**Sun visor with lit mirror, driver's side, left-hand drive**

**Who and why**
- Drivers of a mid-size car need shade from the windscreen and the side window, and a mirror that can be used in the dark.

**Volume**
- 100,000 a year

**Use**
- Shades at least 340 × 170 mm.
- Folds down at least 120°, swings sideways at least 90°, and extends along the side window by at least 60 mm.
- Stays where it is put, at any angle clear of the roof and at any extension, in braking or cornering at 5 m/s².
- Snaps home at the roof and doesn't rattle there.
- Hand force: at most 25 N at the lower edge to leave the roof, 12 N to fold further, 20 N to extend.
- Visible mirror at least 90 × 45 mm. Its cover opens at least 95° with at most 3 N, and stays open or shut by itself.
- The mirror is lit when uncovered. Covered, it draws no current.

**Limits**
- Stowed: 420 × 215 mm, and 32 mm thick, not counting the roof mount
- Mass: at most 750 g
- Unclipped and fully extended, it takes 25 N down at the free end without permanent bending.
- Cabin from −30 to +80 °C
- Lighting: at most 3 W at 12 V

**What the car provides**
- Two ST4.2 roof screws, 24.4 mm apart, on a line 22 mm from the swing axis
- A roof opening at the swing axis, with a 10.8 mm wide locating notch opposite the screws. The hollow above the mounting face is 40 mm deep.
- A roof clip for a 9 mm pin with 33 mm clear length. Its centre is 285 mm from the swing axis and 29 mm below the mounting face. It lets go at about 30 N.
- A two-pole 12 V harness connector beside the opening. There is no body earth at the visor.

**Design reasoning**

**What the loads ask of the arm**

I take a body of 380 × 192 mm, which gives shade to spare and fits the roof. For loads I use the full 750 g.

The centre of mass hangs about 85 mm from the fold axis. Weight and 5 m/s² together make 11 m/s², so the fold must hold 0.75 × 11 × 0.085 = 0.70 N m. Fully extended, the centre of mass is about 220 mm from the swing axis, so the swing must hold 0.75 × 5 × 0.22 = 0.83 N m.

The hardest load is 25 N at the free end, 410 mm from the swing axis: 10.3 N m at the elbow. An 8 × 1.5 mm steel tube has a section modulus of 42.6 mm³ and sees 241 MPa, against a yield of 355 MPa. A 7 × 1 mm tube would see 411 MPa and bend. A solid 8 mm bar has 50.3 mm³, so the hollow costs only 15 %, and it takes both wires through the joints out of sight. A nylon liner with a 3 mm bore keeps them off the steel.

**Three movements on one arm**

The L-shaped tube swings in a roof bracket, and the visor folds about its long leg. The simplest slide would let the fold's clamp also run along the tube. But a clamp that holds the fold grips lengthwise with 4 × 590 × 0.12 = 283 N, and the hand is allowed 20 N.

So the fold and the slide are separated. An acetal carrier turns on the tube and stays there. The body slides past it on a 5 mm steel rod, 22.5 mm from the fold axis, for 70 mm. A sprung acetal shoe rubs on this rod; I estimate 12 to 15 N to slide. The tube also runs through two saddles in the body, 161 mm apart, so the body can't cock.

The carrier is 86.8 mm long in a room of 87.85 mm. In 60 K it outgrows the steel by 86.8 × 98e-6 × 60 = 0.51 mm, so I leave 1.05 mm of end play for this and the tolerances.

**Holding any angle, then snapping home**

Two U-shaped springs of 0.8 × 38 mm hardened strip straddle the tube. On its round part each should squeeze with about 590 N. Greased, the pair gives 4 × 590 × 0.12 × 4 mm = 1.13 N m. One spring would give 0.57 N m, too little. The strip sees 590 × 8 / 4.05 = 1,165 MPa, so it is hardened to 48 HRC and spread once beforehand to take its set.

Two flats, 0.35 mm deep, let the legs drop in near the roof. They are turned 3° past the stowed position, so the springs keep pressing the visor against the headliner.

**A swing brake that survives wear**

A plastic hub stretched by 1 % on an 11 mm journal has only 0.11 mm of squeeze to wear away. Instead, a coil spring above the hub is pressed in by 4.6 mm, so 0.1 mm costs it 2 %. At 400 N and a friction of 0.2, the flange below and the washer above give 400 × 0.2 × (10 + 6) mm = 1.3 N m. Two lugs on the flange end the swing after 105°, before the wires are wrung.

The bracket is glass-filled nylon, with a tongue for the roof's notch. The sleeve that forms journal, flange and lugs is glass-filled polyester, moulded over the tube.

**A shell that can be welded under cloth**

A foam body would be light. But at 25 N on the tip the far saddle carries 25 × (410 − 86) / 161 = 50 N on 8 × 2.4 mm, or 2.6 MPa, several times what moulded foam bears. I use two polypropylene shells with 2 mm walls, ribs and posts.

Foam-backed cloth is stretched over each shell, turned over the rim and melted onto small spikes. The shells are then joined by infrared on bare plastic, so no heat passes through the cloth. Notches in the turned-in cloth leave room for five welds along the top edge. An acetal clip pin with a U-shaped surround closes the notch at the far end and latches into both shells.

**Mirror, lid and light**

The glass is 108 × 57 mm, with a lamp on each side. A PC-ABS frame carries them and snaps into the front shell.

A plain friction hinge would let the lid stay ajar with the lamps burning. Instead, two cams on the lid snap over leaf springs and drive it open or shut. The leaves push up with an estimated 6 to 22 N each. The hinge pins run through the cams and are held down by claws on the frame 7 mm away, so this force doesn't bow the lid.

A third cam holds a bronze blade 1.2 mm off the upper lamp strip while the lid is shut. At 2.4 W / 12 V = 0.2 A, a bare blade is enough.

**Making it at 100,000 a year**

- Shells, bracket, cap, carrier, shoe, clip pin, frame, lid, trim, lenses and contact cover are injection moulded. They need draft, thin ribs and cored posts; slides form the cross bores.
- The tube is cut, grooved, bent to a 14 mm radius, given its flats well clear of the bend, and zinc plated. The sleeve's mould closes on bare tube at both ends.
- Detent and leaf springs are stamped with bends of at least four thicknesses, then hardened. The detent springs are then coated with a bonded dry lubricant. Contacts are stamped from phosphor bronze and tinned. Coil springs are wound.
- Slide rod and hinge pins are cut from drawn wire. Foam tape is die-cut.
- Mirror glass, festoon lamps, E-clips, M8 washers, liner, wires, receptacles and plug are bought.

**Order of assembly**

1. Mould the sleeve on the tube, and thread in liner and wires.
2. Load the carrier with shoe, spring and slide rod. Push it onto the tube, fit the E-clip, grease the flats and add the detent springs.
3. Cover both shells, lay the arm in the back one and weld them. Push in the clip pin.
4. Build the mirror unit, connect its wires and snap it in.
5. Pass cap and bracket over the short leg. Add washers and swing spring, hold the spring down and fit the second E-clip. Fit the plug.

**Check against the brief**

- Shade and stowed size: met, 380 × 192 mm, and 29 mm thick over the lid's lip and the clip surround.
- Mass: estimated at 680 g; to be weighed.
- Travel: met. The fold is free through 150°, and the car ends it. The swing reaches 100° from stowed, the slide 70 mm.
- Staying put: met by calculation, except in the last 12° or so before the roof, where it snaps home. Fold 1.13 against 0.70 N m, swing 1.3 against 0.83 N m (enough while its friction stays above 0.13), slide 12 N against 0.75 × 5 = 3.8 N.
- Folding force: greased, and with the weight to lift, at most (1.13 + 0.63) / 0.173 m = 10 N, met. **Missed if the detent runs dry and uncoated**: at a friction of 0.24 it takes up to 17 N. So the detent springs have a bonded dry lubricant under the grease, which adds a coating step. An endurance test with the weakest and the strongest springs must prove that the fold's friction stays between 0.70 and 12 × 0.173 − 0.63 = 1.45 N m.
- Leaving the roof: estimated at 2.7 N m, or 16 N; to be tested, with the snap home and rattle.
- Extending force: estimated at 12 to 15 N; to be tested.
- 25 N at the free end: not shown yet. With the visor's own weight added, the straight tube bends from about 33 N, but at 25 N the inside of its 14 mm bend already sees about 1.24 × (10.3 + 1.6) N m / 42.6 mm³ = 346 MPa, hardly under the yield. The sleeve's share of this load must be worked out, or a stronger steel chosen. Bracket, sleeve and screws are to be tested.
- Mirror: met, 102 × 51 mm visible. The lid opens 107°. Its force, about 1 to 2 N, and its hold are to be tested; it may rest between about 62° and 66°, with the lamps burning, so cams and leaves must be reshaped to drive it through.
- Lighting: met, 2.4 W open and an open circuit shut.
- Temperature: the carrier keeps about 0.5 mm of play at 80 °C, but almost none if every tolerance runs tight. To be tested, with the lamps' heat on frame and lenses, and the hand forces with cold grease. At −30 °C the shells shrink by about 0.7 mm along the slide rod, which has only 0.6 mm of room at its ends; this room must grow.
- Roof screws, hollow and clip: met. The stem stands 29 mm above the mounting face and the wire loop about 36 mm, in 40 mm. The plug is still to be matched to the harness connector.

Other weak spots: fully extended, the near saddle keeps only about 1.4 of its 2.4 mm on the sleeve; with 25 N on the tip it carries 50 − 25 = 25 N there, or 1.6 MPa. The lenses have 0.25 mm of room so that they always click in, and could tick, so the need for no rattle isn't met yet. Their barbs must get sloping catch faces that wedge out this play. The slope has to be worked out, and whether the lenses still click in and lift out has to be tried. The wires have no strain relief at the bracket, which must get one. Hard edges that a head can strike are usually rounded to at least 2.5 mm, so the mirror frame's outer edge has this radius. The finger recess cuts into the rounding and leaves an edge there, 1.3 mm above the cloth. The lid's finger lip stands 1.8 mm higher than the frame and isn't rounded at all; it must be made thicker and get the same radius. Its shape has to be worked out together with the recess, so that a finger still gets under it. A head-impact test must then judge frame, recess and lip.

To the buyer: the model that follows still has a sharp lip on the lid and lenses with play. The rounder lip, the lid's snap, the elbow's strength, the slide rod's room, the strain relief and the proof of the detent springs' coating hold up its release. So does the slope of the lens barbs, which the mould trials must then confirm.

design.py (build123d, millimetres) builds the pieces and their assembly, and ends with product, the parts list, where each made piece names the folder of its shop programs. Its other words: bodies: what moves as one, the first standing still; joins: how the copies of a body hold; joints: a tree, each at 0 in the pose drawn; after: joints that move first; holds_by: the pair that keeps a setting, or hand, or load; flexible: thin and springy; stops: copies that meet at the end of a range; followers: pushed along until they touch; springs: their two ends; cables: drawn only; order: each copy with the way it comes from, and how far; show: about six seconds of the product at work; stands: false if it is held, hung or bolted down; mounted: what a wall, door or bench holds; bends: pressed aside as the other moves; part_of: the larger machine; in_place: wound, tied or threaded where it sits; limbs: a latch, tab or flap that bends as part of its piece; yearly: how many are made in a year; spec: the ratings, loads, sizes and flows of such a product; turn: leaves its place by turning. Part 1 of 2:

FILE: design.py
"""Left-hand car sun visor with a sliding body and a lit vanity mirror, stowed, roof side up."""
from functools import cache
from math import acos, atan2, cos, degrees, radians, sin, tan

from build123d import *


DRAFT = 1
PLAY, PIN_PLAY = 0.3, 0.2  # running clearance between mouldings, and of steel in a moulding

# Body. The origin is the middle of the mirror frame, in the plane of the seam. Outlines are corners (x, y, radius).
OUTLINE = [(218.8, 103.6, 17), (186.6, 103, 11), (188.3, 67.7, 14.5), (139.6, 65.4, 14.5), (137.8, 102, 11), (-114.5, 95, 11), (-114.5, 69.5, 12),
           (-163, 11.5, 28), (-161, -43, 28), (-93, -87, 90), (204.5, -88.5, 50)]
SEAM = [*OUTLINE[:3], (144, 65.4, 14.5), (142, 104.3, 14), (55, 104.1, 200), (-119.5, 95.9, 11), (-119.5, 63.5, 12), *OUTLINE[7:]]  # a shorter tuck along the slide
HALF, EDGE_R = 12, 10  # half the thickness, edge radius
CLOTH, WALL, TUCK = 1.5, 2, 9  # TUCK: cloth turned into the seam
RIM_Z = 1  # the cores' rims squeeze the tucked cloth by a third
RIM_R, CUT_R = 0.4, 1.6  # the cloth's fold over the core's rim, and its cut edges
FLOOR = HALF - CLOTH - WALL
SPIKE, SPIKE_IN, SPIKE_PITCH = 1.4, 2.6, 12  # spikes on the rims hold the cloth: their foot, and how far inside the outline
POSTS = [(-100, 38), (-145, 3), (-140, -35), (-90, -66), (-28, -72), (45, -72), (115, -72), (178, -58), (194, 5), (198, 48),
         (130, 44), (130, -5), (-100, -15)]
RIBS = [*((k, k + 1) for k in range(10)), *((11, k) for k in range(6, 11)), (12, 0), (12, 1), (12, 3)]  # post to post
RIB, RIB_H, WEB, CROSS_RIB = 1.2, 4, 1.6, 2.4
POST_D, POST_BORE, PEG_H, PEGS = 6, 3, 4, (POSTS[4], POSTS[6])  # two tapered pegs locate the halves
COLLAR_Z = -4  # lower edge of the collar round the mirror unit
GRIP_X, GRIP_Y, GRIP_Z = (86.5, 80), 28.5, -3.5  # the wires snake over two ribs and under the collar between them

# Arm. Its origin is where the swing axis meets the fold axis, with x along the rod.
PIVOT, SKEW = (-122.2, 78), 2.7
ARM = Pos(*PIVOT) * Rot(Z=SKEW)
ROD_D, ROD_WALL, BEND_R, ROD_L, ROD_CHAMFER = 8, 1.5, 14, 249, 0.5
FLAT, FLAT_TURN = 0.35, 3  # the detent flats: their depth, and how far they are turned past the stowed position
GROOVE_D, GROOVE_W, RETAINER_D, RETAINER_T = 7, 0.95, 14, 0.9  # DIN 6799 E-clip 7
SLEEVE_D, SLEEVE_L, SLEEVE_TOP = 11, 86, 30.5
JOURNAL_D, JOURNAL_TAPER = 11.3, 0.6  # the sleeve's upright end, in the bracket's hub
FLANGE_D, FLANGE_T, LUG_R, LUG_H, LUG_ARC = 22, 3, 9.1, 3.2, 35
MOUTH_D, MOUTH_L = 15, 13.5
FOLD, SWING, STROKE = (0, 150), (-5, 100), 70

# Carrier and slide
DETENT_W, DETENT_T, DETENT_R, DETENT_Y = 38, 0.8, 3.2, (-19, 7.6, -10)  # y: lower tail, inside of the closed end, upper tail
ACROSS_FLATS = ROD_D - 2 * FLAT
DETENT_GAP = ROD_D * cos(acos(ACROSS_FLATS / ROD_D) - radians(FLAT_TURN))  # stowed, the legs lie on the flats' edges
CATCH_X, CATCH_Y, CATCH_W = 5.5, (-17, -14.8), 4  # windows in the spring's lower leg
BAY, CHEEK, CARRIER_R, CARRIER_Y = DETENT_W + 0.6, 3.2, 6.5, -28.5
BAYS = [Pos(side * (BAY + CHEEK) / 2) for side in (1, -1)]
CARRIER_L = 2 * BAY + 3 * CHEEK
END_PLAY = 1  # between the sleeve's end and the carrier, which scatters in length and grows in a hot car
CARRIER_START = SLEEVE_L + END_PLAY
CARRIER_X = CARRIER_START + CARRIER_L / 2
CARRIER = ARM * Pos(CARRIER_X)
CARRIER_END = CARRIER_START + CARRIER_L
FLAT_X = (SLEEVE_L + CHEEK - 0.2, CARRIER_END - CHEEK + 0.2)  # the flats lie under the detent springs over the whole end play
STOPS = (CARRIER_START - STROKE - 0.15, CARRIER_END + 0.15)
SADDLES = (STOPS[0] - CROSS_RIB / 2, CARRIER_END + 1.5 + CROSS_RIB / 2)  # the rod runs through both, over the whole stroke
SLIDE_D, SLIDE_L, SLIDE_Y = 5, 166, -22.5
SLIDE_X = sum(SADDLES) / 2
COIL_D, COIL_WIRE, COIL_L, COIL_FREE, COIL_Y = 6, 0.8, 10, 16, -6.6
SHOE_W, SHOE_Y = 6.6, (-19.5, -15)  # y: the ends of the shoe's guide
RAIL_Y, STOP_Y, CHANNEL_Y, TUCK_Y = -27, -13, -30.5, 8.6
TIES, TIE_L, TIE_NOTCH = [(52, 9), (88, 9), (124, 9), (204, 6), (234, 5.4)], 2, 3.6  # welds along the top edge, in notches of the tuck

# Bracket and cap, on the arm's origin. Outlines are right halves.
BRACKET = [(20.3, -32, 9), (20.3, -3, 30), (8.5, 18, 9)]
PLATFORM = [(17.3, -27, 4.5), (17.3, -18.5, 3.5), (13.2, -15.5, 3), (10.3, -4, 8), (9.5, 6, 10), (6.5, 15.5, 2)]
WELL = [(5, -24, 0.8), (5, -18.5, 4), (10.5, -14.5, 1), (7, -4, 1)]
SIDE_POCKET = [(7.8, 13, 0.6), (9.5, -3, 6), (12.8, -10, 1.2), (18.2, -5.7, 3)]
SCREW_X, SCREW_Y, SCREW_D = 12.2, -22, 4.5  # clearance for the car's two ST4.2 roof screws
HUB_D, HUB_Z = 16, (18, 33)  # heights
PLATE_Z, PLATFORM_Z, POCKET_Z = (24.5, 27), 29, 22.5
CAP_WALL, CAP_R, CAP_HOLE = 1.5, 3.5, 8.8  # CAP_HOLE lets a screw's head through
HOOKS = [Pos(BRACKET[0][0], -11), Pos(-BRACKET[0][0], -11) * Rot(Z=180), Pos(0, BRACKET[0][1]) * Rot(Z=-90)]
HOOK_W, HOOK_T, LEDGE_Z, SLIT_Z = 6.4, 0.9, 25.4, 20  # heights
WASHER_D, WASHER_BORE, WASHER_T = 16, 8.4, 1.6  # ISO 7089 M8
BRAKE_D, BRAKE_WIRE, BRAKE_L, BRAKE_FREE = 14, 2.5, 17, 21.6  # the swing spring
RETAINER_Z = HUB_Z[1] + 2 * WASHER_T + BRAKE_L
ROD_TOP = RETAINER_Z + RETAINER_T + 2.4
GROOVES = (CARRIER_END, RETAINER_Z + RETAINER_T - GROOVE_W)  # where they begin, along the long leg and the short one

# Clip pin. Its origin is the middle of the pin, on the fold axis.
CLIP = ARM * Pos(285.3)
PIN_D, PIN_BORE = 9, 4.5  # the pin snaps into the car's roof clip
SURROUND_W, SURROUND_Y, SURROUND_R = 60, (-30.5, 11), 20
WINDOW_W, WINDOW_Y, WINDOW_R = 33, -20, 9.5
SURROUND_HALF, SURROUND_EDGE, SURROUND_WALL = 12.7, 7, 1.6
FOOT_W, FOOT_Z, FOOT_Y, BARB = 11, (1.1, 3.5), -37, 0.8  # z: a foot's two faces

# Mirror unit
FRAME_W, FRAME_H, FRAME_R, FRAME_BOW = 170, 87, (11, 14), 1.2  # radii: top and bottom corners
RIM_W, RIM_TOP, TRAY = 5, 14.5, 3  # TRAY: how far the tray's wall stands inside the rim's edge
RIM_FOOT = HALF - 0.4  # the rim presses into the cloth
HEAD_R = 2.5  # the rim's outer edge, which a head can strike
SCOOP_W, SCOOP_DEPTH, LIP_H, LIP_SLOPE = 38, 1.2, 1.8, 10  # the finger recess in the rim, and the lid's raised lip over it
DECK_Z = (3.5, 5.5)
LEG_Y, LEG_W, LEG_T = (18, -20), 10, 1.5
LID_GAP, HINGE_GAP, LID_H, LID_EDGE, LID_OPEN = 0.7, 1.2, 4, 3, 107
LID_Y, LID_Z = FRAME_H / 2 - RIM_W - HINGE_GAP - LID_H, RIM_TOP - LID_H  # hinge axis
AXLE_D, AXLE_L, AXLE_CHAMFER, KNUCKLE_R, KNUCKLE_X = 2, 58, 0.25, 2.6, (70.8, 78.3)
AXLE_X = FRAME_W / 2 - TRAY - AXLE_L - 0.2
CLAW_X, CLAW_FOOT, CLAW_TIP = (AXLE_X - 1.4, 30), (-5.2, -2), 0.8  # foot and tip: y from the hinge axis
CAM_X, CAM_W, CAM_ARM, CAM_ANGLE, NOSE_R, SWITCH_ARM = 42, 1.3, 7, 54, 1, 6.3
CAM_RIBS = (-4.5, -1.5, 1.5, 4.5)  # a spring cam is four thin ribs, so that the lid's face doesn't sink
NOSE = (LID_Y + CAM_ARM * sin(radians(CAM_ANGLE)), LID_Z - CAM_ARM * cos(radians(CAM_ANGLE)))
MIRROR_W, MIRROR_H, MIRROR_T, MIRROR_Y = 108, 57, 2, -3.5
TAPE_W, TAPE_H, TAPE_T, TAPE_X = 28, 52, 1, 20
MIRROR_Z = DECK_Z[1] + 0.8 * TAPE_T  # the trim squeezes the tape
TRIM_H, TRIM_T, TRIM_LAP, TRIM_LEG, TRIM_LEG_X = 67, 1.4, 2.5, (6, 0.95), (15, 24)  # a leg's width and thickness; upper and lower legs
TRIM_Z = MIRROR_Z + MIRROR_T
LAMP_X, LAMP_Z, LAMP_D, LAMP_L, WELL_W, WELL_L = 66, -1, 6, 31, 18, 40  # 6 x 31 festoon lamp
LENS_W, LENS_T, LENS_LEG = 21, 1.3, (WELL_W - 0.2, 1.1)
LENS_Z = TRIM_Z + TRIM_T
LENS_ROOM = 0.25  # between the deck's underside and a lens's barbs, so that they always click in
LENS_HOOK = DECK_Z[0] - LENS_ROOM

# Springs and contacts behind the frame
STUD_D, STUD_HOLE, STUD_H, SEAT_D = 2, 2.2, 2.5, 4
TAB_W, TAB_L = 2.8, 7.5  # flat tabs 2.8 x 0.4, for push-on receptacles
BACK_W, BACK_Y, BACK_Z, CLAMP_D = 100, (-28, 22), (-5, -3.5), 4.6
LEAF_W, LEAF_T, LEAF_STUDS = 16, 0.5, [(0, -12), (-4, 3), (4, 3)]
LEAF_Y, LEAF_FALL = (-16, 8, 32, 40), 4  # y: end, bend, crest, tip; the slope from crest to tip
CREST_Z = NOSE[1] - NOSE_R / cos(radians(LEAF_FALL)) + (NOSE[0] - LEAF_Y[2]) * tan(radians(LEAF_FALL)) - DECK_Z[0]
LEAF = list(zip(LEAF_Y, (0, 0, CREST_Z, CREST_Z - (LEAF_Y[3] - LEAF_Y[2]) * tan(radians(LEAF_FALL)))))
BLADE_W, BLADE_Y, BLADE_STUDS, BLADE_ANGLE = 6.5, (BACK_Y[0], 3, 36), (-17.5, -5.5), 10.5
BRONZE_T = 0.4
STRIP_Y, STRIP_Z, STRIP_STUDS, STRIP_TAB = (17.5, 24.5), 2.5, (-30, -12, 12, 30), 15
FINGER_W, FINGER_HOLE, FINGER_ANGLE, FINGER_X = 4, 2, 4, (34, 46, 48, LAMP_X + 2.5)  # x: the flange's two ends, the finger's kink, its tip
FINGER_Y = LAMP_L / 2 - FINGER_HOLE / 2 - 0.2  # at the eye, which the lamp's point pushes back
FLANGE_Y = FINGER_Y + (LAMP_X - FINGER_X[2]) * tan(radians(FINGER_ANGLE))
BLADE_Z = LID_Z - SWITCH_ARM - NOSE_R / cos(radians(BLADE_ANGLE)) - (LID_Y - BLADE_Y[1]) * tan(radians(BLADE_ANGLE))
SWITCH_TRAVEL = degrees(atan2(STRIP_Z - BRONZE_T - BLADE_Z, MIRROR_Y + STRIP_Y[1] - BLADE_Y[1])) - BLADE_ANGLE  # until the blade meets the strip
TERMINALS = [Pos(0, BLADE_Y[0], BLADE_Z), Pos(-STRIP_TAB, MIRROR_Y - STRIP_Y[1], STRIP_Z)]  # the roots of the two tabs that take the wires
CRIMP = (6.5, -TAB_L - 1, -0.6)  # where the wire leaves a receptacle
STRIPS = [Pos(0, MIRROR_Y), Pos(0, MIRROR_Y) * Rot(Z=180)]
LAMPS = [Pos(LAMP_X, MIRROR_Y), Pos(-LAMP_X, MIRROR_Y) * Rot(Z=180)]

PLUG = Pos(-68, 71, 24) * Rot(Z=-53)
WIRE_D, WIRE_PITCH = 1.3, 4.5
LINER_BORE, LINER_WALL, LINER_OUT = 3, 0.5, 1.5


def outline(corners):
    """A face from corners (x, y, radius)."""
    with BuildSketch() as sketch:
        with BuildLine():
            Polyline([c[:2] for c in corners], close=True)
        make_face()
        for x, y, radius in corners:
            if radius:
                fillet(sketch.vertices().sort_by_distance((x, y, 0))[0], radius)
    return sketch.face()


def symmetric(half):
    return outline(half + [(-x, y, r) for x, y, r in reversed(half) if x])


def oblong(x0, x1, y0, y1, radius=0):
    return outline([(x0, y0, radius), (x1, y0, radius), (x1, y1, radius), (x0, y1, radius)])


def disc(diameter, x=0, y=0):
    return Face(Wire.make_circle(diameter / 2, Plane((x, y, 0))))


def sectors(radius, start, span):
    """Two opposite slices of a disc."""
    arc = Edge.make_circle(radius, start_angle=0, end_angle=span)
    return [Rot(Z=start + turn) * Face(Wire([arc, Edge.make_line(arc @ 1, (0, 0)), Edge.make_line((0, 0), arc @ 0)])) for turn in (0, 180)]


def inside(face, by):
    return Face(face.outer_wire().offset_2d(-by)) if by else face


def prism(face, z0, z1, draft=DRAFT):
    """A face extruded from z0 to z1, narrowing by the draft."""
    solid = Solid.extrude(Pos(Z=z0) * face.face(), (0, 0, z1 - z0))
    sides = [f for f in solid.faces() if abs(f.normal_at().Z) < 0.5]
    return solid.draft(sides, Plane((0, 0, z0), z_dir=(0, 0, z1 - z0)), draft) if draft else solid


def pad(face, z0, z1, draft=DRAFT, mode=Mode.ADD):
    add(prism(face, z0, z1, draft), mode=mode)


def cut(face, z0, z1, draft=DRAFT):
    pad(face, z0, z1, draft, Mode.SUBTRACT)


def rib(a, b, z, thickness=WEB):
    """A rib from a to b that hangs from the core's floor down to z."""
    a, b = Vector(a), Vector(b)
    side = (b - a).normalized().rotate(Axis.Z, 90) * (thickness / 2 + (FLOOR - z) * tan(radians(DRAFT)))
    return prism(outline([(p.X, p.Y, 0) for p in (a - side, b - side, b + side, a + side)]), FLOOR, z)


def bore_x(diameter, x0, x1, y=0, z=0):
    return Solid.make_cylinder(diameter / 2, x1 - x0, Plane.YZ.offset(x0).shift_origin((x0, y, z)))


def bent(points, radius, thickness, width, x=0):
    """A strip along x, whose face follows points (y, z); the metal lies to the right of them."""
    with BuildPart() as strip:
        with BuildSketch(Plane.YZ.offset(x)):
            with BuildLine():
                FilletPolyline(points, radius=radius)
                offset(amount=thickness, side=Side.RIGHT)
            make_face()
        extrude(amount=width / 2, both=True)
    return strip.part


def cut_corners(part, thickness):
    return part.edges().filter_by(GeomType.LINE).filter_by(lambda edge: abs(edge.length - thickness) < 1e-4)


def bezel(inset=0, top_r=None, drop=0):
    """The mirror frame's outline; its lower edge bows out."""
    x, y = FRAME_W / 2 - inset, FRAME_H / 2 - inset
    return symmetric([(0, -y, 800), (x, FRAME_BOW - y, FRAME_R[1] - inset), (x, y - drop, top_r or FRAME_R[0] - inset)])


@cache
def pillow(depth, z0):
    """The body above z0, as it lies so deep under the face of the cloth."""
    with BuildPart() as body:
        pad(inside(outline(OUTLINE), depth), z0, HALF - depth, 0)
        fillet(body.edges().group_by(Axis.Z)[-1], EDGE_R - depth)
    return body.part


def former(front):
    """What a cover is stretched over: the core's outside, on a stand inside the tuck, with a boss in the mirror's window."""
    with BuildPart() as form:
        add(pillow(CLOTH, CLOTH))
        fillet(form.edges().group_by(Axis.Z)[0], RIM_R)
        pad(inside(outline(SEAM), TUCK), CLOTH, -HALF, 0)
        if front:
            pad(bezel(TRAY - 0.5), FLOOR + WALL, HALF + 3, 0)
        fillet([edge for face in form.faces().filter_by(Plane.XY) for wire in face.inner_wires() for edge in wire.edges()], CUT_R)
    return form.part


def seam_holes():
    """Where the rod and the clip pin's feet go in."""
    return [ARM * bore_x(MOUTH_D, 0, MOUTH_L), CLIP * Rot(Z=90) * bore_x(MOUTH_D, SURROUND_Y[0] - 5, WINDOW_Y)]


def tie_notches():
    return [ARM * Pos(x, y + TIE_L / 2 - 0.2) for x, y in TIES]


def make_cover(front):
    """Foam-backed cloth over a core; its edge is turned over the rim, melted onto the spikes and pinched in the seam."""
    with BuildPart() as cover:
        add(pillow(0, 0))
        fillet(cover.edges().group_by(Axis.Z)[0], CLOTH + RIM_R)
        add([former(front), *seam_holes(), *(place * prism(disc(TIE_NOTCH), 0, 2 * CLOTH, 0) for place in tie_notches())], mode=Mode.SUBTRACT)
    return cover.part if front else mirror(cover.part, Plane.XY)


def make_front_cover():
    return make_cover(True)


def make_back_cover():
    return make_cover(False)


def spikes():
    """A row all round the rim, through the tucked cloth"""
    line = inside(outline(OUTLINE), SPIKE_IN).outer_wire()
    count = round(line.length / SPIKE_PITCH)
    spike = prism(oblong(-SPIKE / 2, SPIKE / 2, -SPIKE / 2, SPIKE / 2), RIM_Z, 0.1, 18)
    gaps = [(place.position, MOUTH_D / 2 + 2) for place in (ARM * Pos(MOUTH_L - 3), CLIP * Pos(0, SURROUND_Y[0] + 2))]
    gaps += [(place.position, 1.5 * TIE_NOTCH) for place in tie_notches()]
    return [Plane(line @ (k / count), line % (k / count), (0, 0, 1)) * spike for k in range(count)
            if all((line @ (k / count) - centre).length > radius for centre, radius in gaps)]


def tie(x, y0, y1):
    """A rib across the arm that runs into the top edge. It is welded from y0 to y1, and beyond that it presses on the tuck."""
    return ARM * (rib((x, y0), (x, 2 * EDGE_R), 0, CROSS_RIB) - prism(oblong(x - 5, x + 5, y1, 3 * EDGE_R), -1, RIM_Z, 0))


def make_core(front):
    """Half of the core. The folding torque goes into the two saddles and the rail beside the channel's wall, all at welds"""
    ends = [SLIDE_X + side * (SLIDE_L / 2 + WEB / 2 + 0.3) for side in (-1, 1)]
    catch, pegs = FOOT_Z[1] + 0.05, PEGS if front else ()
    with BuildPart() as ribs:
        add([tie(x, CHANNEL_Y, TUCK_Y) for x in SADDLES] + [tie(x, y, y + TIE_L) for x, y in TIES])
        with Locations(CLIP):  # a gusseted catch for one of the clip pin's feet
            y = FOOT_Y + CROSS_RIB / 2 + 0.05
            add([rib((-FOOT_W, y), (FOOT_W, y), catch, CROSS_RIB), rib((0, y), (0, y + 4), catch + 0.5)]
                + [rib((x, y), (x, WINDOW_Y), catch + 0.5) for x in (2 - FOOT_W, FOOT_W - 2)])
        add(pillow(CLOTH + WALL / 2, -1), mode=Mode.INTERSECT)
    with BuildPart() as core:
        add(pillow(CLOTH, RIM_Z))
        add([pillow(CLOTH + WALL, 0), *seam_holes()], mode=Mode.SUBTRACT)
        add([ribs.part, *spikes()])
        add([rib(POSTS[a], POSTS[b], FLOOR - RIB_H, RIB) for a, b in RIBS] + [prism(disc(POST_D - 1.6 * (post in pegs), *post), FLOOR, 0) for post in POSTS])
        add([prism(disc(POST_BORE, *post), 0, FLOOR - 1) for post in POSTS if post not in pegs], mode=Mode.SUBTRACT)
        with Locations(ARM):  # the channel's wall, the rail for the carrier's tail, the home stop, and stops for the slide rod
            add([rib((ends[0] - 1.5, CHANNEL_Y), (ends[1] + 1.5, CHANNEL_Y), 0), rib((SADDLES[0], RAIL_Y), (SADDLES[1], RAIL_Y), CARRIER_R + PIN_PLAY / 2),
                 rib((STOPS[1], STOP_Y), (SADDLES[1], STOP_Y), 0, CROSS_RIB)] + [rib((x, CHANNEL_Y), (x, SLIDE_Y + SLIDE_D / 2), 0) for x in ends])
            add([bore_x(SLEEVE_D + PIN_PLAY, MOUTH_L, SLEEVE_L), bore_x(ROD_D + PIN_PLAY, SLEEVE_L, ROD_L),
                 Pos(SLIDE_X) * bore_x(SLIDE_D, -SLIDE_L / 2, SLIDE_L / 2, SLIDE_Y)], mode=Mode.SUBTRACT)
        if front:
            add([prism(disc(POST_BORE - PLAY, *post), 0, -PEG_H, 8) for post in PEGS])
            pad(bezel(TRAY - 2.2), FLOOR, COLLAR_Z)
            cut(bezel(TRAY - 0.3), FLOOR + WALL, COLLAR_Z, DRAFT / 2)
        else:
            add([rib((x, GRIP_Y - 3.5), (x, GRIP_Y + 3.5), -GRIP_Z) for x in GRIP_X])
    return core.part if front else mirror(core.part, Plane.XY)


def make_front_core():
    return make_core(True)


def make_back_core():
    return make_core(False)

def horseshoe(depth):
    """The upper half of the surround's form, so deep under its faces, running on past its outer edge."""
    x, top, far = WINDOW_W / 2 + depth, SURROUND_Y[1] - depth, SURROUND_W
    with BuildPart() as form:
        pad(symmetric([(far, -far, 0), (far, top, 0), (x, top, SURROUND_EDGE + 0.7 - depth), (x, WINDOW_Y - depth, WINDOW_R + depth)]), 0, SURROUND_HALF - depth)
        fillet([e for e in form.edges().group_by(Axis.Z)[-1] if max(abs(e.center().X), -e.center().Y) < far - 1], SURROUND_EDGE - depth)
    return form.part


def clip_hollow():
    """The room inside the surround's right half; it widens outward."""
    with BuildPart() as room:
        add(Pos(0, -0.3, -0.6) * Rot(0, -0.6, 0.6) * horseshoe(SURROUND_WALL - 0.3))
        pad(oblong(0, SURROUND_W - 5, SURROUND_Y[0] - 1, HALF), 0, SURROUND_HALF, 0, Mode.INTERSECT)
        mirror(about=Plane.XY)
    return room.part


def pin_bore():
    return Solid.make_cone(PIN_BORE / 2, PIN_BORE / 2 + 0.6, SURROUND_W - 6, Plane.YZ.offset(1))

def make_clip_pin():
    """The pin and its U-shaped surround, which is hollow toward the body."""
    inner, outer = FOOT_Z
    with BuildPart() as clip:
        add(horseshoe(0))
        pad(symmetric([(SURROUND_W / 2, SURROUND_Y[0], SURROUND_R), (SURROUND_W / 2, SURROUND_W, 0)]), 0, SURROUND_HALF + 1, mode=Mode.INTERSECT)
        mirror(about=Plane.XY)
        add(bore_x(PIN_D, -WINDOW_W / 2 - WALL, WINDOW_W / 2 + WALL))
        add([clip_hollow(), mirror(clip_hollow(), Plane.YZ, mode=Mode.PRIVATE), pin_bore(), Rot(Z=180) * pin_bore()], mode=Mode.SUBTRACT)
        with BuildSketch(Plane.YZ):  # two broad feet, whose barbs catch one in each core
            Polygon((WINDOW_Y - 1, inner), (WINDOW_Y - 1, outer), (FOOT_Y, outer), (FOOT_Y, outer + BARB), (FOOT_Y - 0.8, outer + BARB),
                    (FOOT_Y - 4, outer - 0.5), (FOOT_Y - 4, inner), align=None)
            mirror(about=Plane.XZ)
        extrude(amount=FOOT_W / 2, both=True)
    return clip.part


def elbow(diameter, length, top):
    with BuildPart() as bar:
        with BuildLine(Plane.XZ):
            FilletPolyline((length, 0), (0, 0), (0, top), radius=BEND_R)
        with BuildSketch(Plane.YZ.offset(length)):
            Circle(diameter / 2)
        sweep()
    return bar.part


def make_pivot_rod():
    """A steel tube that carries the wires, with two flats under the detent springs and a groove for each retainer"""
    groove = prism(disc(2 * ROD_D), 0, GROOVE_W, 0) - prism(disc(GROOVE_D), 0, GROOVE_W, 0)
    with BuildPart() as rod:
        add(elbow(ROD_D, ROD_L, ROD_TOP))
        chamfer([edge for face in rod.faces().filter_by(GeomType.PLANE) for edge in face.edges()], ROD_CHAMFER)
        add([elbow(ROD_D - 2 * ROD_WALL, ROD_L, ROD_TOP), Pos(GROOVES[0]) * Rot(Y=90) * groove, Pos(Z=GROOVES[1]) * groove], mode=Mode.SUBTRACT)
        with Locations(Pos(sum(FLAT_X) / 2) * Rot(X=-FLAT_TURN)), Locations((0, 0, ACROSS_FLATS / 2 + 1), (0, 0, -ACROSS_FLATS / 2 - 1)):
            Box(FLAT_X[1] - FLAT_X[0], ROD_D, 2, mode=Mode.SUBTRACT)
    return rod.part


def make_wire_liner():
    """Stiff, slippery tube that keeps the wires off the steel. Its ends are flared warm once it is in, and then hold it"""
    ends = [Plane.YZ.offset(ROD_L - 0.7), Plane.XY.offset(ROD_TOP - 0.7)]
    with BuildPart() as liner:
        for diameter, mode in ((LINER_BORE + 2 * LINER_WALL, Mode.ADD), (LINER_BORE, Mode.SUBTRACT)):
            add([elbow(diameter, ROD_L - 0.7, ROD_TOP - 0.7), *(Solid.make_cone(diameter / 2, diameter / 2 + 1.5, LINER_OUT + 0.7, end) for end in ends)], mode=mode)
    return liner.part


def make_rod_sleeve():
    """Moulded over the elbow: the journal of both hinges. Its flange brakes the swing, and two lugs end it"""
    with BuildPart() as sleeve:
        pad(disc(FLANGE_D), HUB_Z[0] - FLANGE_T, HUB_Z[0], 0)
        fillet(sleeve.edges().group_by(Axis.Z)[0], FLANGE_T / 2)
        add(elbow(SLEEVE_D, SLEEVE_L, SLEEVE_TOP))
        pad(disc(JOURNAL_D), HUB_Z[0], SLEEVE_TOP, JOURNAL_TAPER)
        for lug in sectors(LUG_R, -LUG_ARC / 2, LUG_ARC):
            pad(lug, HUB_Z[0], HUB_Z[0] + LUG_H, 0)
        add(elbow(ROD_D, ROD_L, ROD_TOP), mode=Mode.SUBTRACT)
    return sleeve.part


def make_bracket():
    """The roof mount: a plate with a raised, pocketed platform, two screw holes, the hub and a locating tongue."""
    plate = symmetric(BRACKET)
    with BuildPart() as bracket:
        pad(plate, *PLATE_Z)
        belly = inside(plate, CAP_WALL + 0.2) & symmetric([(7, -26, 1), (7, -17, 1), (12, -16, 1), (14, -12, 1), (25, -10.5, 0), (25, 25, 0)])
        pad(belly, PLATE_Z[0], POCKET_Z - 1.5)
        pad(symmetric(PLATFORM), PLATE_Z[1], PLATFORM_Z)
        pad(oblong(-5.2, 5.2, 6.5, 16, 2), PLATE_Z[1], HUB_Z[1] - 0.5)
        cut(oblong(-3.2, 3.2, 9.3, 14.2, 2), HUB_Z[1], POCKET_Z)
        cut(symmetric(WELL), PLATFORM_Z, POCKET_Z)
        for side in (1, -1):
            cut(outline([(side * x, y, r) for x, y, r in SIDE_POCKET]), PLATFORM_Z, POCKET_Z)
            cut(disc(2, side * 6.3, 8), PLATFORM_Z, POCKET_Z + 1)  # coring beside the hub
            cut(disc(SCREW_D, side * SCREW_X, SCREW_Y), PLATFORM_Z, PLATE_Z[0], 0)
        cut(disc(1.5, 1.5, -20.5), POCKET_Z, POCKET_Z - 1.5, 0)
        with BuildSketch(Plane.XZ):  # hub, with two steps over its foot
            r, (z0, z1) = HUB_D / 2, HUB_Z
            Polygon((0, z0), (FLANGE_D / 2 - 0.1, z0), (FLANGE_D / 2, POCKET_Z - 1), (r + 2.4, POCKET_Z - 1), (r + 2.4, POCKET_Z + 1), (r + 1.3, POCKET_Z + 1),
                    (r + 1.3, POCKET_Z + 2.2), (r + 0.4, POCKET_Z + 2.2), (r + 0.2, z1), (0, z1), align=None)
        revolve(axis=Axis.Z)
        cut(disc(JOURNAL_D + PIN_PLAY), HUB_Z[0], SLEEVE_TOP + 0.5, JOURNAL_TAPER)
        cut(disc(ROD_D + PIN_PLAY), SLEEVE_TOP, HUB_Z[1], 0)
        for room in sectors(LUG_R + PLAY / 2, -SWING[1] - LUG_ARC / 2, SWING[1] - SWING[0] + LUG_ARC):  # the lugs' ways
            cut(room, HUB_Z[0], HUB_Z[0] + LUG_H + PLAY, DRAFT / 2)
        for hook in HOOKS:
            cut(hook * oblong(-HOOK_T - 0.15, 1, -HOOK_W / 2 - 0.3, HOOK_W / 2 + 0.3), *PLATE_Z, 0)
            cut(hook * oblong(-HOOK_T - 1.2, 1, -HOOK_W / 2 - 0.3, HOOK_W / 2 + 0.3), LEDGE_Z, PLATE_Z[1], 0)
    return bracket.part


def cap_form(depth):
    with BuildPart() as form:
        pad(inside(symmetric(BRACKET), depth), PLATE_Z[0], HUB_Z[0] + depth)
        fillet(form.edges().group_by(Axis.Z)[0], CAP_R - depth)
    return form.part


def make_bracket_cap():
    """Trims the bracket and stays on it: the roof screws go in through it. Three hooks snap into the bracket's rim."""
    with BuildPart() as cap:
        add(cap_form(0))
        add(cap_form(CAP_WALL), mode=Mode.SUBTRACT)
        for hole in (disc(FLANGE_D + 0.6), disc(CAP_HOLE, SCREW_X, SCREW_Y), disc(CAP_HOLE, -SCREW_X, SCREW_Y)):
            cut(hole, HUB_Z[0], PLATE_Z[0], 0)
        cut(Pos(0, BRACKET[2][1]) * oblong(-3, 3, -3, 1), PLATE_Z[0], PLATE_Z[0] - 1.2, 0)  # pry notch
        for hook in HOOKS:
            for side in (1, -1):  # slits that let the hook spring
                cut(hook * Pos(0, side * (HOOK_W / 2 + 0.6)) * oblong(-CAP_R, 1, -0.6, 0.6), PLATE_Z[0], SLIT_Z)
            with BuildSketch(Plane(hook * Plane.XZ.location)):
                Polygon((0, PLATE_Z[0]), (0, PLATE_Z[1]), (-HOOK_T, PLATE_Z[1]), (-CAP_WALL, LEDGE_Z + 0.5), (-CAP_WALL, LEDGE_Z + 0.3),
                        (-HOOK_T, LEDGE_Z - 0.1), (-HOOK_T, PLATE_Z[0]), align=None)
            extrude(amount=HOOK_W / 2, both=True)
    return cap.part


def carrier_bay():
    """The web between two cheeks. Barbs and lips hold a detent spring's lower leg to it; one bay's pocket takes the friction spring."""
    x, web, pocket = BAY / 2, DETENT_GAP / 2, SHOE_W / 2 + PIN_PLAY
    with BuildPart() as bay:
        pad(symmetric([(pocket, COIL_Y, 0), (pocket, SHOE_Y[0], 0), (pocket + WALL, SHOE_Y[0], 0), (pocket + WALL, -17.5, 0), (x - 5.5, -17.5, 0), (x - 5.5, -12, 0),
                       (x + 1, -12, 0), (x + 1, COIL_Y + WALL, 0)]), 0, web)
        for side in (1, -1):
            cut(oblong(side * (pocket + WALL), side * (x - 7.5), -15, COIL_Y, 1), web, 0)
            cut(oblong(side * (x - 5.5), side * (x - 0.1), -10, COIL_Y, 1), web, 0)
        mirror(about=Plane.XY)
        pad(oblong(0.1 - pocket - WALL, pocket + WALL - 0.1, SHOE_Y[0] + 0.1, SHOE_Y[1]), web, web + WEB)  # keeps the shoe from rolling over
        for side in (1, -1):
            with BuildSketch(Plane.YZ.offset(side * CATCH_X)):
                Polygon(*[(CATCH_Y[0] + y, -web - z) for y, z in ((0.1, 0), (0.1, 0.6), (0.7, 0.6), (1.9, 0))], align=None)
            extrude(amount=CATCH_W / 2 - 0.3, both=True)
            pad(Pos(side * (x - 1.5)) * oblong(-2.7, 2.7, DETENT_Y[0], -13), -web - DETENT_T - 0.1, -CARRIER_R, 0)
    return bay.part


def make_carrier():
    """Turns on the pivot rod; the tails of its three cheeks slide between the cores' rails"""
    bay = carrier_bay()
    with BuildPart() as carrier:
        for k in (-1, 0, 1):
            pad(Pos(k * (BAY + CHEEK)) * oblong(-CHEEK / 2, CHEEK / 2, CARRIER_Y, CARRIER_R + 1), 0, CARRIER_R)
        with BuildSketch(Plane.YZ):
            with Locations((CARRIER_Y, 0)):
                SlotCenterToCenter(-2 * CARRIER_Y, 2 * CARRIER_R)
        extrude(amount=CARRIER_L, both=True, mode=Mode.INTERSECT)
        mirror(about=Plane.XY)
        with Locations(*BAYS):
            add(bay)
        add([bore_x(ROD_D + PIN_PLAY, -CARRIER_L, CARRIER_L), bore_x(SLIDE_D + PIN_PLAY, -CARRIER_L, CARRIER_L, SLIDE_Y)], mode=Mode.SUBTRACT)
    return carrier.part


def make_detent_spring():
    """Squeezes the rod with 310 N when stowed and 590 N on the round. Greased, the pair brakes with 1.1 N m and lets go at 2.7"""
    (lower, back, upper), z = DETENT_Y, DETENT_GAP / 2
    with BuildPart() as spring:
        add(bent([(lower, -z), (back, -z), (back, z), (upper, z)], DETENT_R, DETENT_T, DETENT_W))
        fillet(cut_corners(spring, DETENT_T), 1)
        for side in (1, -1):
            cut(Pos(side * CATCH_X) * oblong(-CATCH_W / 2, CATCH_W / 2, *CATCH_Y, 0.4), 0, -HALF, 0)
    return spring.part


def make_slide_rod():
    with BuildPart() as rod:
        Cylinder(SLIDE_D / 2, SLIDE_L, rotation=(0, 90, 0))
    return rod.part


def make_friction_shoe():
    """Rubs on the slide rod; its spigot centres the coil spring. Its z points from the rod to the spring"""
    top = COIL_Y - COIL_L - SLIDE_Y
    with BuildPart() as shoe:
        pad(oblong(-SHOE_W / 2, SHOE_W / 2, -3.5, 3.5, 0.5), top, 0.5)
        add(bore_x(SLIDE_D, -SHOE_W, SHOE_W), mode=Mode.SUBTRACT)
        pad(disc(COIL_D - 2 * COIL_WIRE - 0.4), top, top + 3, 3)
        cut(disc(1.6), top + 3, top - 1)
    return shoe.part


def ring(diameter, bore, height):
    with BuildPart() as part:
        pad(disc(diameter), 0, height, 0)
        cut(disc(bore), 0, height, 0)
    return part.part


def make_friction_spring():
    return ring(COIL_D, COIL_D - 2 * COIL_WIRE, COIL_L)


def make_swing_spring():
    """Stands between two washers and draws the sleeve's flange against the hub with 400 N; the swing then takes 1.3 N m"""
    return ring(BRAKE_D, BRAKE_D - 2 * BRAKE_WIRE, BRAKE_L)


def make_washer():
    return ring(WASHER_D, WASHER_BORE, WASHER_T)


def stud_places():
    """Where leaf springs, blade and strips are held behind the frame: x, y, the seat's height and the metal's thickness."""
    return [*((side * CAM_X + x, y, DECK_Z[0], LEAF_T) for side in (1, -1) for x, y in LEAF_STUDS),
            *((0, y, BLADE_Z, BRONZE_T) for y in BLADE_STUDS),
            *((x, MIRROR_Y + side * sum(STRIP_Y) / 2, STRIP_Z, BRONZE_T) for side in (1, -1) for x in STRIP_STUDS)]


def trough(grow):
    """The room round a lamp, whose sloping sides throw the light forward."""
    with BuildPart() as room:
        for z, width, length in ((DECK_Z[0], WELL_W, 23), (LAMP_Z - LAMP_D / 2 - 1.3 - grow, 9 - grow, 22)):
            with BuildSketch(Plane.XY.offset(z)):
                Rectangle(width + 2 * grow, length if grow else length + 2)
        loft()
    return room.part


def claw_room(side, y0):
    """As wide as a claw, from y0 to its tip, and tapering upward from the deck's underside."""
    return prism(oblong(*sorted(side * x for x in CLAW_X), LID_Y + y0, LID_Y + CLAW_TIP + 0.5), DECK_Z[0], RIM_TOP)


def claw(side):
    """Holds a hinge pin down beside a spring cam, so that the leaf can't bow the lid; its closed end stops the pin."""
    (front, back), top, bore = CLAW_FOOT, RIM_TOP - WALL - PIN_PLAY, AXLE_D + 0.1
    with BuildPart() as part:
        with BuildSketch(Plane.YZ.shift_origin((0, LID_Y, 0))):
            Polygon((front, DECK_Z[0]), (back, DECK_Z[0]), (-bore / 2, LID_Z), (CLAW_TIP, LID_Z), (CLAW_TIP, top - 0.2), (0, top), (front / 2, top), align=None)
        extrude(amount=CAM_X, both=True)
        add(claw_room(side, front - 1), mode=Mode.INTERSECT)
        add(bore_x(bore, *sorted((side * (AXLE_X - 0.2), side * CAM_X)), LID_Y, LID_Z), mode=Mode.SUBTRACT)
    return part.part


def make_mirror_frame():
    """A rim on the cloth and a tray for mirror and lamps."""
    rim_r, side_x = 4, FRAME_W / 2 - TRAY - 0.15
    with BuildPart() as frame:
        pad(bezel(), RIM_FOOT, RIM_TOP, 0)
        fillet(frame.edges().group_by(Axis.Z)[-1], HEAD_R)
        pad(bezel(TRAY), RIM_FOOT, DECK_Z[0])
        cut(bezel(RIM_W, rim_r), RIM_TOP, DECK_Z[1])
        fillet(frame.faces().sort_by(Axis.Z)[-1].inner_wires()[0].edges(), 1)
        scoop_r = SCOOP_W**2 / 8 / SCOOP_DEPTH + SCOOP_DEPTH / 2
        with Locations((0, -FRAME_H / 2, RIM_TOP - SCOOP_DEPTH + scoop_r)):  # finger recess
            Cylinder(scoop_r, 4 * RIM_W, rotation=(90, 0, 0), mode=Mode.SUBTRACT)
        for side in (1, -1):  # beads along the mirror
            y = MIRROR_Y + side * (MIRROR_H / 2 + 1.75)
            pad(oblong(-MIRROR_W / 2, MIRROR_W / 2, y - 0.75, y + 0.75), DECK_Z[1], TRIM_Z)
        for lamp in LAMPS:
            add(lamp * trough(1.5))
            add(lamp * trough(0), mode=Mode.SUBTRACT)
            cut(lamp * oblong(-WELL_W / 2, WELL_W / 2, -WELL_L / 2, WELL_L / 2), *DECK_Z, 0)
        for side in (1, -1):
            cut(Pos(side * CAM_X) * oblong(-LEAF_W / 2 - 0.5, LEAF_W / 2 + 0.5, LEAF_Y[1] - 1, FRAME_H / 2), DECK_Z[0], LID_Z - 0.5)
            pad(Pos(side * CAM_X, RIM_W - FRAME_H / 2) * oblong(-1, 1, -0.5, 3.5), DECK_Z[1], LID_Z)  # the shut lid rests here
            pad(Pos(side * (FRAME_W / 2 - RIM_W), LID_Y) * oblong(-0.6, 0.6, -2.2, 2.2), DECK_Z[1], LID_Z + 2.2)  # lengthens the pin's bearing, and takes the lid's end play
            add(Pos(side * (AXLE_X + AXLE_L)) * bore_x(AXLE_D + PIN_PLAY, -4, 4, LID_Y, LID_Z), mode=Mode.SUBTRACT)
            add(claw_room(side, CLAW_FOOT[1]), mode=Mode.SUBTRACT)  # the mould reaches the claw through this window
            add(claw(side))
            for x, turn in zip(TRIM_LEG_X, (0, 180)):  # slots for the trim's legs
                cut(Pos(side * x, MIRROR_Y) * Rot(Z=turn) * Pos(0, TRIM_H / 2) * oblong(-TRIM_LEG[0] / 2 - 0.2, TRIM_LEG[0] / 2 + 0.2, -1.7, 0.2), *DECK_Z, 0)
            for y in LEG_Y:  # snap legs, which hook under the front core's collar
                with BuildPart() as leg:
                    with BuildSketch(Plane.XZ.offset(-y)):
                        Polygon(*[(side * (side_x + x), z) for x, z in ((0, DECK_Z[0]), (0, COLLAR_Z - 0.05), (1.2, COLLAR_Z - 0.05), (1.2, COLLAR_Z - 0.6),
                                (-0.3, COLLAR_Z - 3), (0.2 - LEG_T, COLLAR_Z - 3), (-LEG_T, DECK_Z[0]))][::-side], align=None)
                    extrude(amount=LEG_W / 2, both=True)
                    pad(Pos(side * side_x, y) * oblong(-5, 5, -LEG_W / 2, LEG_W / 2), DECK_Z[0], COLLAR_Z - 3, mode=Mode.INTERSECT)
        cut(oblong(-BLADE_W / 2 - 0.7, BLADE_W / 2 + 0.7, MIRROR_Y + STRIP_Y[1] + 3, BLADE_Y[2] + 1), DECK_Z[0], LID_Z - 1)
        add([prism(disc(SEAT_D, x, y), DECK_Z[0], z) for x, y, z, t in stud_places() if z < DECK_Z[0]])
        add([prism(disc(STUD_D, x, y), z, z - t - STUD_H, 0) for x, y, z, t in stud_places()])
    return frame.part


def make_contact_cover():
    """Welded on the frame's studs: its posts clamp the leaf springs and contacts, whose two tabs stand out past its edge"""
    with BuildPart() as cover:
        pad(oblong(-BACK_W / 2, BACK_W / 2, *BACK_Y, 3), *BACK_Z)
        add([prism(disc(CLAMP_D, x, y), BACK_Z[1], z - t) for x, y, z, t in stud_places()])
        add([prism(disc(STUD_D, x, y), z - t, BACK_Z[0], -0.6) for x, y, z, t in stud_places()], mode=Mode.SUBTRACT)
    return cover.part


def swell(drop):
    """The form of the lid's finger lip, so far under its face."""
    radius = SCOOP_W**2 / 8 / LIP_H + LIP_H / 2
    crest = Pos(0, RIM_W + LID_GAP - FRAME_H / 2, RIM_TOP + LIP_H - drop) * Rot(X=-LIP_SLOPE)
    return crest * Rot(Z=90) * bore_x(2 * radius, -3, 14, z=-radius)


def under_lip():
    return swell(WALL - 0.2) & prism(oblong(4 - SCOOP_W / 2, SCOOP_W / 2 - 4, -FRAME_H / 2, 0), LID_Z - 1, RIM_TOP + 1)


def cam_rib(x):
    return prism(oblong(x - CAM_W / 2, x + CAM_W / 2, 0, FRAME_H), RIM_TOP - WALL + 0.3, 0, 0.6)

def make_lid():
    """Covers the mirror. Two pointed cams, with silicone grease, snap over the leaf springs and keep them clear of the rear edge.
    A third holds the switch open."""
    edge = bezel(RIM_W + LID_GAP, 4.5, HINGE_GAP - LID_GAP)
    under = RIM_TOP - WALL
    with BuildPart() as room:
        pad(inside(edge, WALL), LID_Z, under)
        fillet(room.edges().group_by(Axis.Z)[-1], LID_EDGE - WALL)
    with BuildPart() as lid:
        pad(edge, LID_Z, RIM_TOP)
        fillet(lid.edges().group_by(Axis.Z)[-1], LID_EDGE)
        add(swell(0) & prism(edge, LID_Z + 1.5, RIM_TOP + LIP_H + 1))
        add([room.part, under_lip()], mode=Mode.SUBTRACT)
        for x, nose in (*((side * CAM_X + x, NOSE) for side in (1, -1) for x in CAM_RIBS), (0, (LID_Y, LID_Z - SWITCH_ARM))):
            with BuildSketch(Plane.YZ.offset(x)):
                with BuildLine():
                    CenterArc(nose, NOSE_R, 0, 360)
                    if x:  # the hinge pin runs through the spring cams
                        CenterArc((LID_Y, LID_Z), KNUCKLE_R, 180, 90)
                    Polyline((LID_Y - 3.5, under + 0.3), (LID_Y + 2.5, under + 0.3), (LID_Y + LID_H - 0.1, LID_Z + 0.2))
                make_hull()
            add(extrude(amount=CAM_W, both=True, mode=Mode.PRIVATE) & cam_rib(x))
        for side in (1, -1):  # knuckles
            with BuildSketch(Plane.YZ.offset(side * KNUCKLE_X[0])):
                add(Pos(LID_Y) * symmetric([(KNUCKLE_R, LID_Z - KNUCKLE_R, KNUCKLE_R - 0.1), (KNUCKLE_R + 0.1, under + 0.3, 0)]))
            extrude(amount=side * (KNUCKLE_X[1] - KNUCKLE_X[0]), dir=(1, 0, 0))
            add(Pos(side * (AXLE_X + AXLE_L / 2)) * bore_x(AXLE_D + 0.1, -AXLE_L / 2, AXLE_L / 2, LID_Y, LID_Z), mode=Mode.SUBTRACT)
    return lid.part


def snap_legs(y, top, hook, width, thick):
    """Two opposite legs that hang from a plate's edges at y; their barbs lie under the frame's deck, at the height hook."""
    with BuildPart() as leg:
        with BuildSketch(Plane.YZ.shift_origin((0, y, 0))):
            Polygon((0, top), (-thick - 0.1, top), (0.1 - thick, hook - 1.8), (0.1, hook - 1.8), (0.65, hook - 0.4), (0.65, hook), (0.1, hook), align=None)
        extrude(amount=width / 2, both=True)
        pad(oblong(-width / 2, width / 2, 0, 2 * y), top, 0, mode=Mode.INTERSECT)
    return [leg.part, Rot(Z=180) * leg.part]


def make_mirror_trim():
    """The face under the lid: it laps the glass all round, frames the lenses, and hides the springs and the switch"""
    x, y, window = FRAME_W / 2 - RIM_W - PLAY, TRIM_H / 2, oblong(-WELL_W / 2, WELL_W / 2, -WELL_L / 2 - 0.6, WELL_L / 2 + 0.6)
    with BuildPart() as trim:
        pad(symmetric([(x, -y, FRAME_R[1] - RIM_W), (x, y, 1)]), TRIM_Z, LENS_Z, 0)
        cut(oblong(TRIM_LAP - MIRROR_W / 2, MIRROR_W / 2 - TRIM_LAP, TRIM_LAP - MIRROR_H / 2, MIRROR_H / 2 - TRIM_LAP, 3), LENS_Z, TRIM_Z, 15)
        cut(oblong(-CAM_W, CAM_W, LID_Y - SWITCH_ARM - NOSE_R - PLAY - MIRROR_Y, y), TRIM_Z, LENS_Z, 0)
        for side in (1, -1):
            pad(Pos(side * LAMP_X) * oblong(-WELL_W / 2 - 1.1, WELL_W / 2 + 1.1, -WELL_L / 2 - 1.7, WELL_L / 2 + 1.7), TRIM_Z, DECK_Z[1])
            cut(Pos(side * LAMP_X) * window, LENS_Z, DECK_Z[1], 0)
            cut(oblong(side * (CLAW_X[0] - PLAY), side * (CAM_X + CAM_RIBS[-1] + CAM_W), y - 2.4, y), TRIM_Z, LENS_Z, 0)  # round claw and cam
            cut(Pos(side * CAM_X, -y) * oblong(-1.3, 1.3, 0, 2.3), TRIM_Z, LENS_Z, 0)  # round the lid's rest
            add([Pos(side * leg_x) * leg for leg_x, leg in zip(TRIM_LEG_X, snap_legs(y, TRIM_Z, DECK_Z[0], *TRIM_LEG))])
    return trim.part


def make_lens():
    """Covers a lamp. Its legs fill the width of the trim's window, and a blade lifts it out at either end"""
    y = WELL_L / 2 - 0.2
    with BuildPart() as lens:
        pad(oblong(-LENS_W / 2, LENS_W / 2, -y, y, 1.5), LENS_Z, LENS_Z + LENS_T)
        with BuildSketch(Plane.XZ):  # flutes that spread the light and hide the lamp
            with Locations((0, LENS_Z)), GridLocations(2.4, 1, 7, 1):
                Polygon((-1, 0), (0, -0.5), (1, 0), align=None)
        extrude(amount=y - 3, both=True)
        add(snap_legs(y, LENS_Z, LENS_HOOK, *LENS_LEG))
    return lens.part


def make_lid_spring():
    """A leaf with a low crest, below the sweep of the lid's rear edge; it drives one of the lid's cams to either end"""
    with BuildPart() as leaf:
        add(bent(LEAF, 5 * LEAF_T, LEAF_T, LEAF_W))
        fillet(cut_corners(leaf, LEAF_T), 1)
        for x, y in LEAF_STUDS:
            cut(disc(STUD_HOLE, x, y), 0, -LEAF_T, 0)
    return leaf.part


def tab():
    """Points toward -y, with a lead-in at its tip."""
    return symmetric([(TAB_W / 2 - 0.5, -TAB_L, 0), (TAB_W / 2, 1 - TAB_L, 0), (TAB_W / 2, 0, 0)])


def make_switch_blade():
    """Springs against the upper lamp strip when the lid lets it go"""
    end, bend, tip = BLADE_Y
    with BuildPart() as blade:
        add(bent([(end, 0), (bend, 0), (tip, (tip - bend) * tan(radians(BLADE_ANGLE)))], 2 * BRONZE_T, BRONZE_T, BLADE_W))
        fillet(cut_corners(blade, BRONZE_T), 1)
        pad(Pos(0, end) * tab(), 0, -BRONZE_T, 0)
        for y in BLADE_STUDS:
            cut(disc(STUD_HOLE, 0, y), 0, -BRONZE_T, 0)
    return blade.part


def make_lamp_strip():
    """Joins one cap of each lamp; a long finger at each end presses its eye on the cap's point"""
    (y0, y1), (start, root, kink, tip), eye = STRIP_Y, FINGER_X, LAMP_Z - STRIP_Z
    finger = bent([(tip, FLANGE_Y - (tip - kink) * tan(radians(FINGER_ANGLE))), (kink, FLANGE_Y), (root, FLANGE_Y)], 2 * BRONZE_T, BRONZE_T, FINGER_W)
    with BuildPart() as strip:
        pad(oblong(0, root, y0, y1), 0, -BRONZE_T, 0)
        add(bent([(FLANGE_Y, eye - FINGER_W / 2), (FLANGE_Y, 0), (y0, 0)], 3 * BRONZE_T, BRONZE_T, root - start, (start + root) / 2))
        add(Plane((0, 0, eye), x_dir=(0, 0, 1), z_dir=(0, 1, 0)) * finger)
        with Locations((LAMP_X, FINGER_Y, eye)):
            Cylinder(FINGER_HOLE / 2, 2, rotation=(90, 0, 0), mode=Mode.SUBTRACT)
        mirror(about=Plane.YZ)
        pad(Pos(STRIP_TAB, y1) * Rot(Z=180) * tab(), 0, -BRONZE_T, 0)
        for x in STRIP_STUDS:
            cut(disc(STUD_HOLE, x, (y0 + y1) / 2), 0, -BRONZE_T, 0)
    return strip.part


def make_receptacle():
    x, y, z = CRIMP
    with BuildPart() as receptacle:
        pad(oblong(-TAB_W / 2 - 0.5, TAB_W / 2 + 0.5, y, -0.8), 0.3, -1.5, 0)
        add(bore_x(WIRE_D + 0.4, -TAB_W / 2, x, y, z))
        cut(oblong(-TAB_W / 2, TAB_W / 2, -TAB_L, 0), 0, 0.04 - BRONZE_T, 0)
    return receptacle.part


def make_mirror_tape():
    with BuildPart() as tape:
        pad(oblong(-TAPE_W / 2, TAPE_W / 2, -TAPE_H / 2, TAPE_H / 2, 2), 0, TAPE_T, 0)
    return tape.part


def make_mirror():
    with BuildPart() as glass:
        pad(oblong(-MIRROR_W / 2, MIRROR_W / 2, -MIRROR_H / 2, MIRROR_H / 2, 2), 0, MIRROR_T, 0)
    return glass.part


def make_lamp():
    r, y = LAMP_D / 2, LAMP_L / 2
    half = [(0, y), (r, y - r), (r, y - 7.5), (r - 0.2, y - 7.5)]
    with BuildPart() as lamp:
        with BuildSketch():
            Polygon(*[(u, -v) for u, v in half], *half[::-1], align=None)
        revolve(axis=Axis.Y)
    return lamp.part


def make_hinge_pin():
    """A slip fit through a knuckle and a spring cam of the lid, shut in between the frame's claw and the front core's collar"""
    with BuildPart() as pin:
        pad(disc(AXLE_D), 0, AXLE_L, 0)
        chamfer(pin.edges().filter_by(GeomType.CIRCLE), AXLE_CHAMFER)
    return pin.part


def make_retainer():
    with BuildPart() as clip:
        add(ring(RETAINER_D, GROOVE_D, RETAINER_T))
        cut(oblong(-2.9, 2.9, -RETAINER_D, 0), 0, RETAINER_T, 0)
    return clip.part


def make_plug():
    """The two-pole plug for the roof harness; the wires come in at x = 0."""
    with BuildPart() as plug:
        pad(oblong(0, 12, -6.3, 6.3, 0.8), -3.5, 3.5, 0)
        pad(oblong(11, 22.5, -5.2, 5.2, 0.6), -3, 3, 0)
        pad(oblong(19, 22.5, 4, 6.5, 0.8), -1.5, 1.5, 0)
        pad(oblong(2, 20, -2, 2, 0.5), 3, 5, 0)  # latch
        for side in (1, -1):
            add([bore_x(2.6, 0, 3, side * WIRE_PITCH / 2), bore_x(2, 18, 23, side * WIRE_PITCH / 2)], mode=Mode.SUBTRACT)
    return plug.part


UP = Pos(Z=SURROUND_HALF)  # the back of the visor lies at z = 0
ALONG_X = Rot(Y=90)
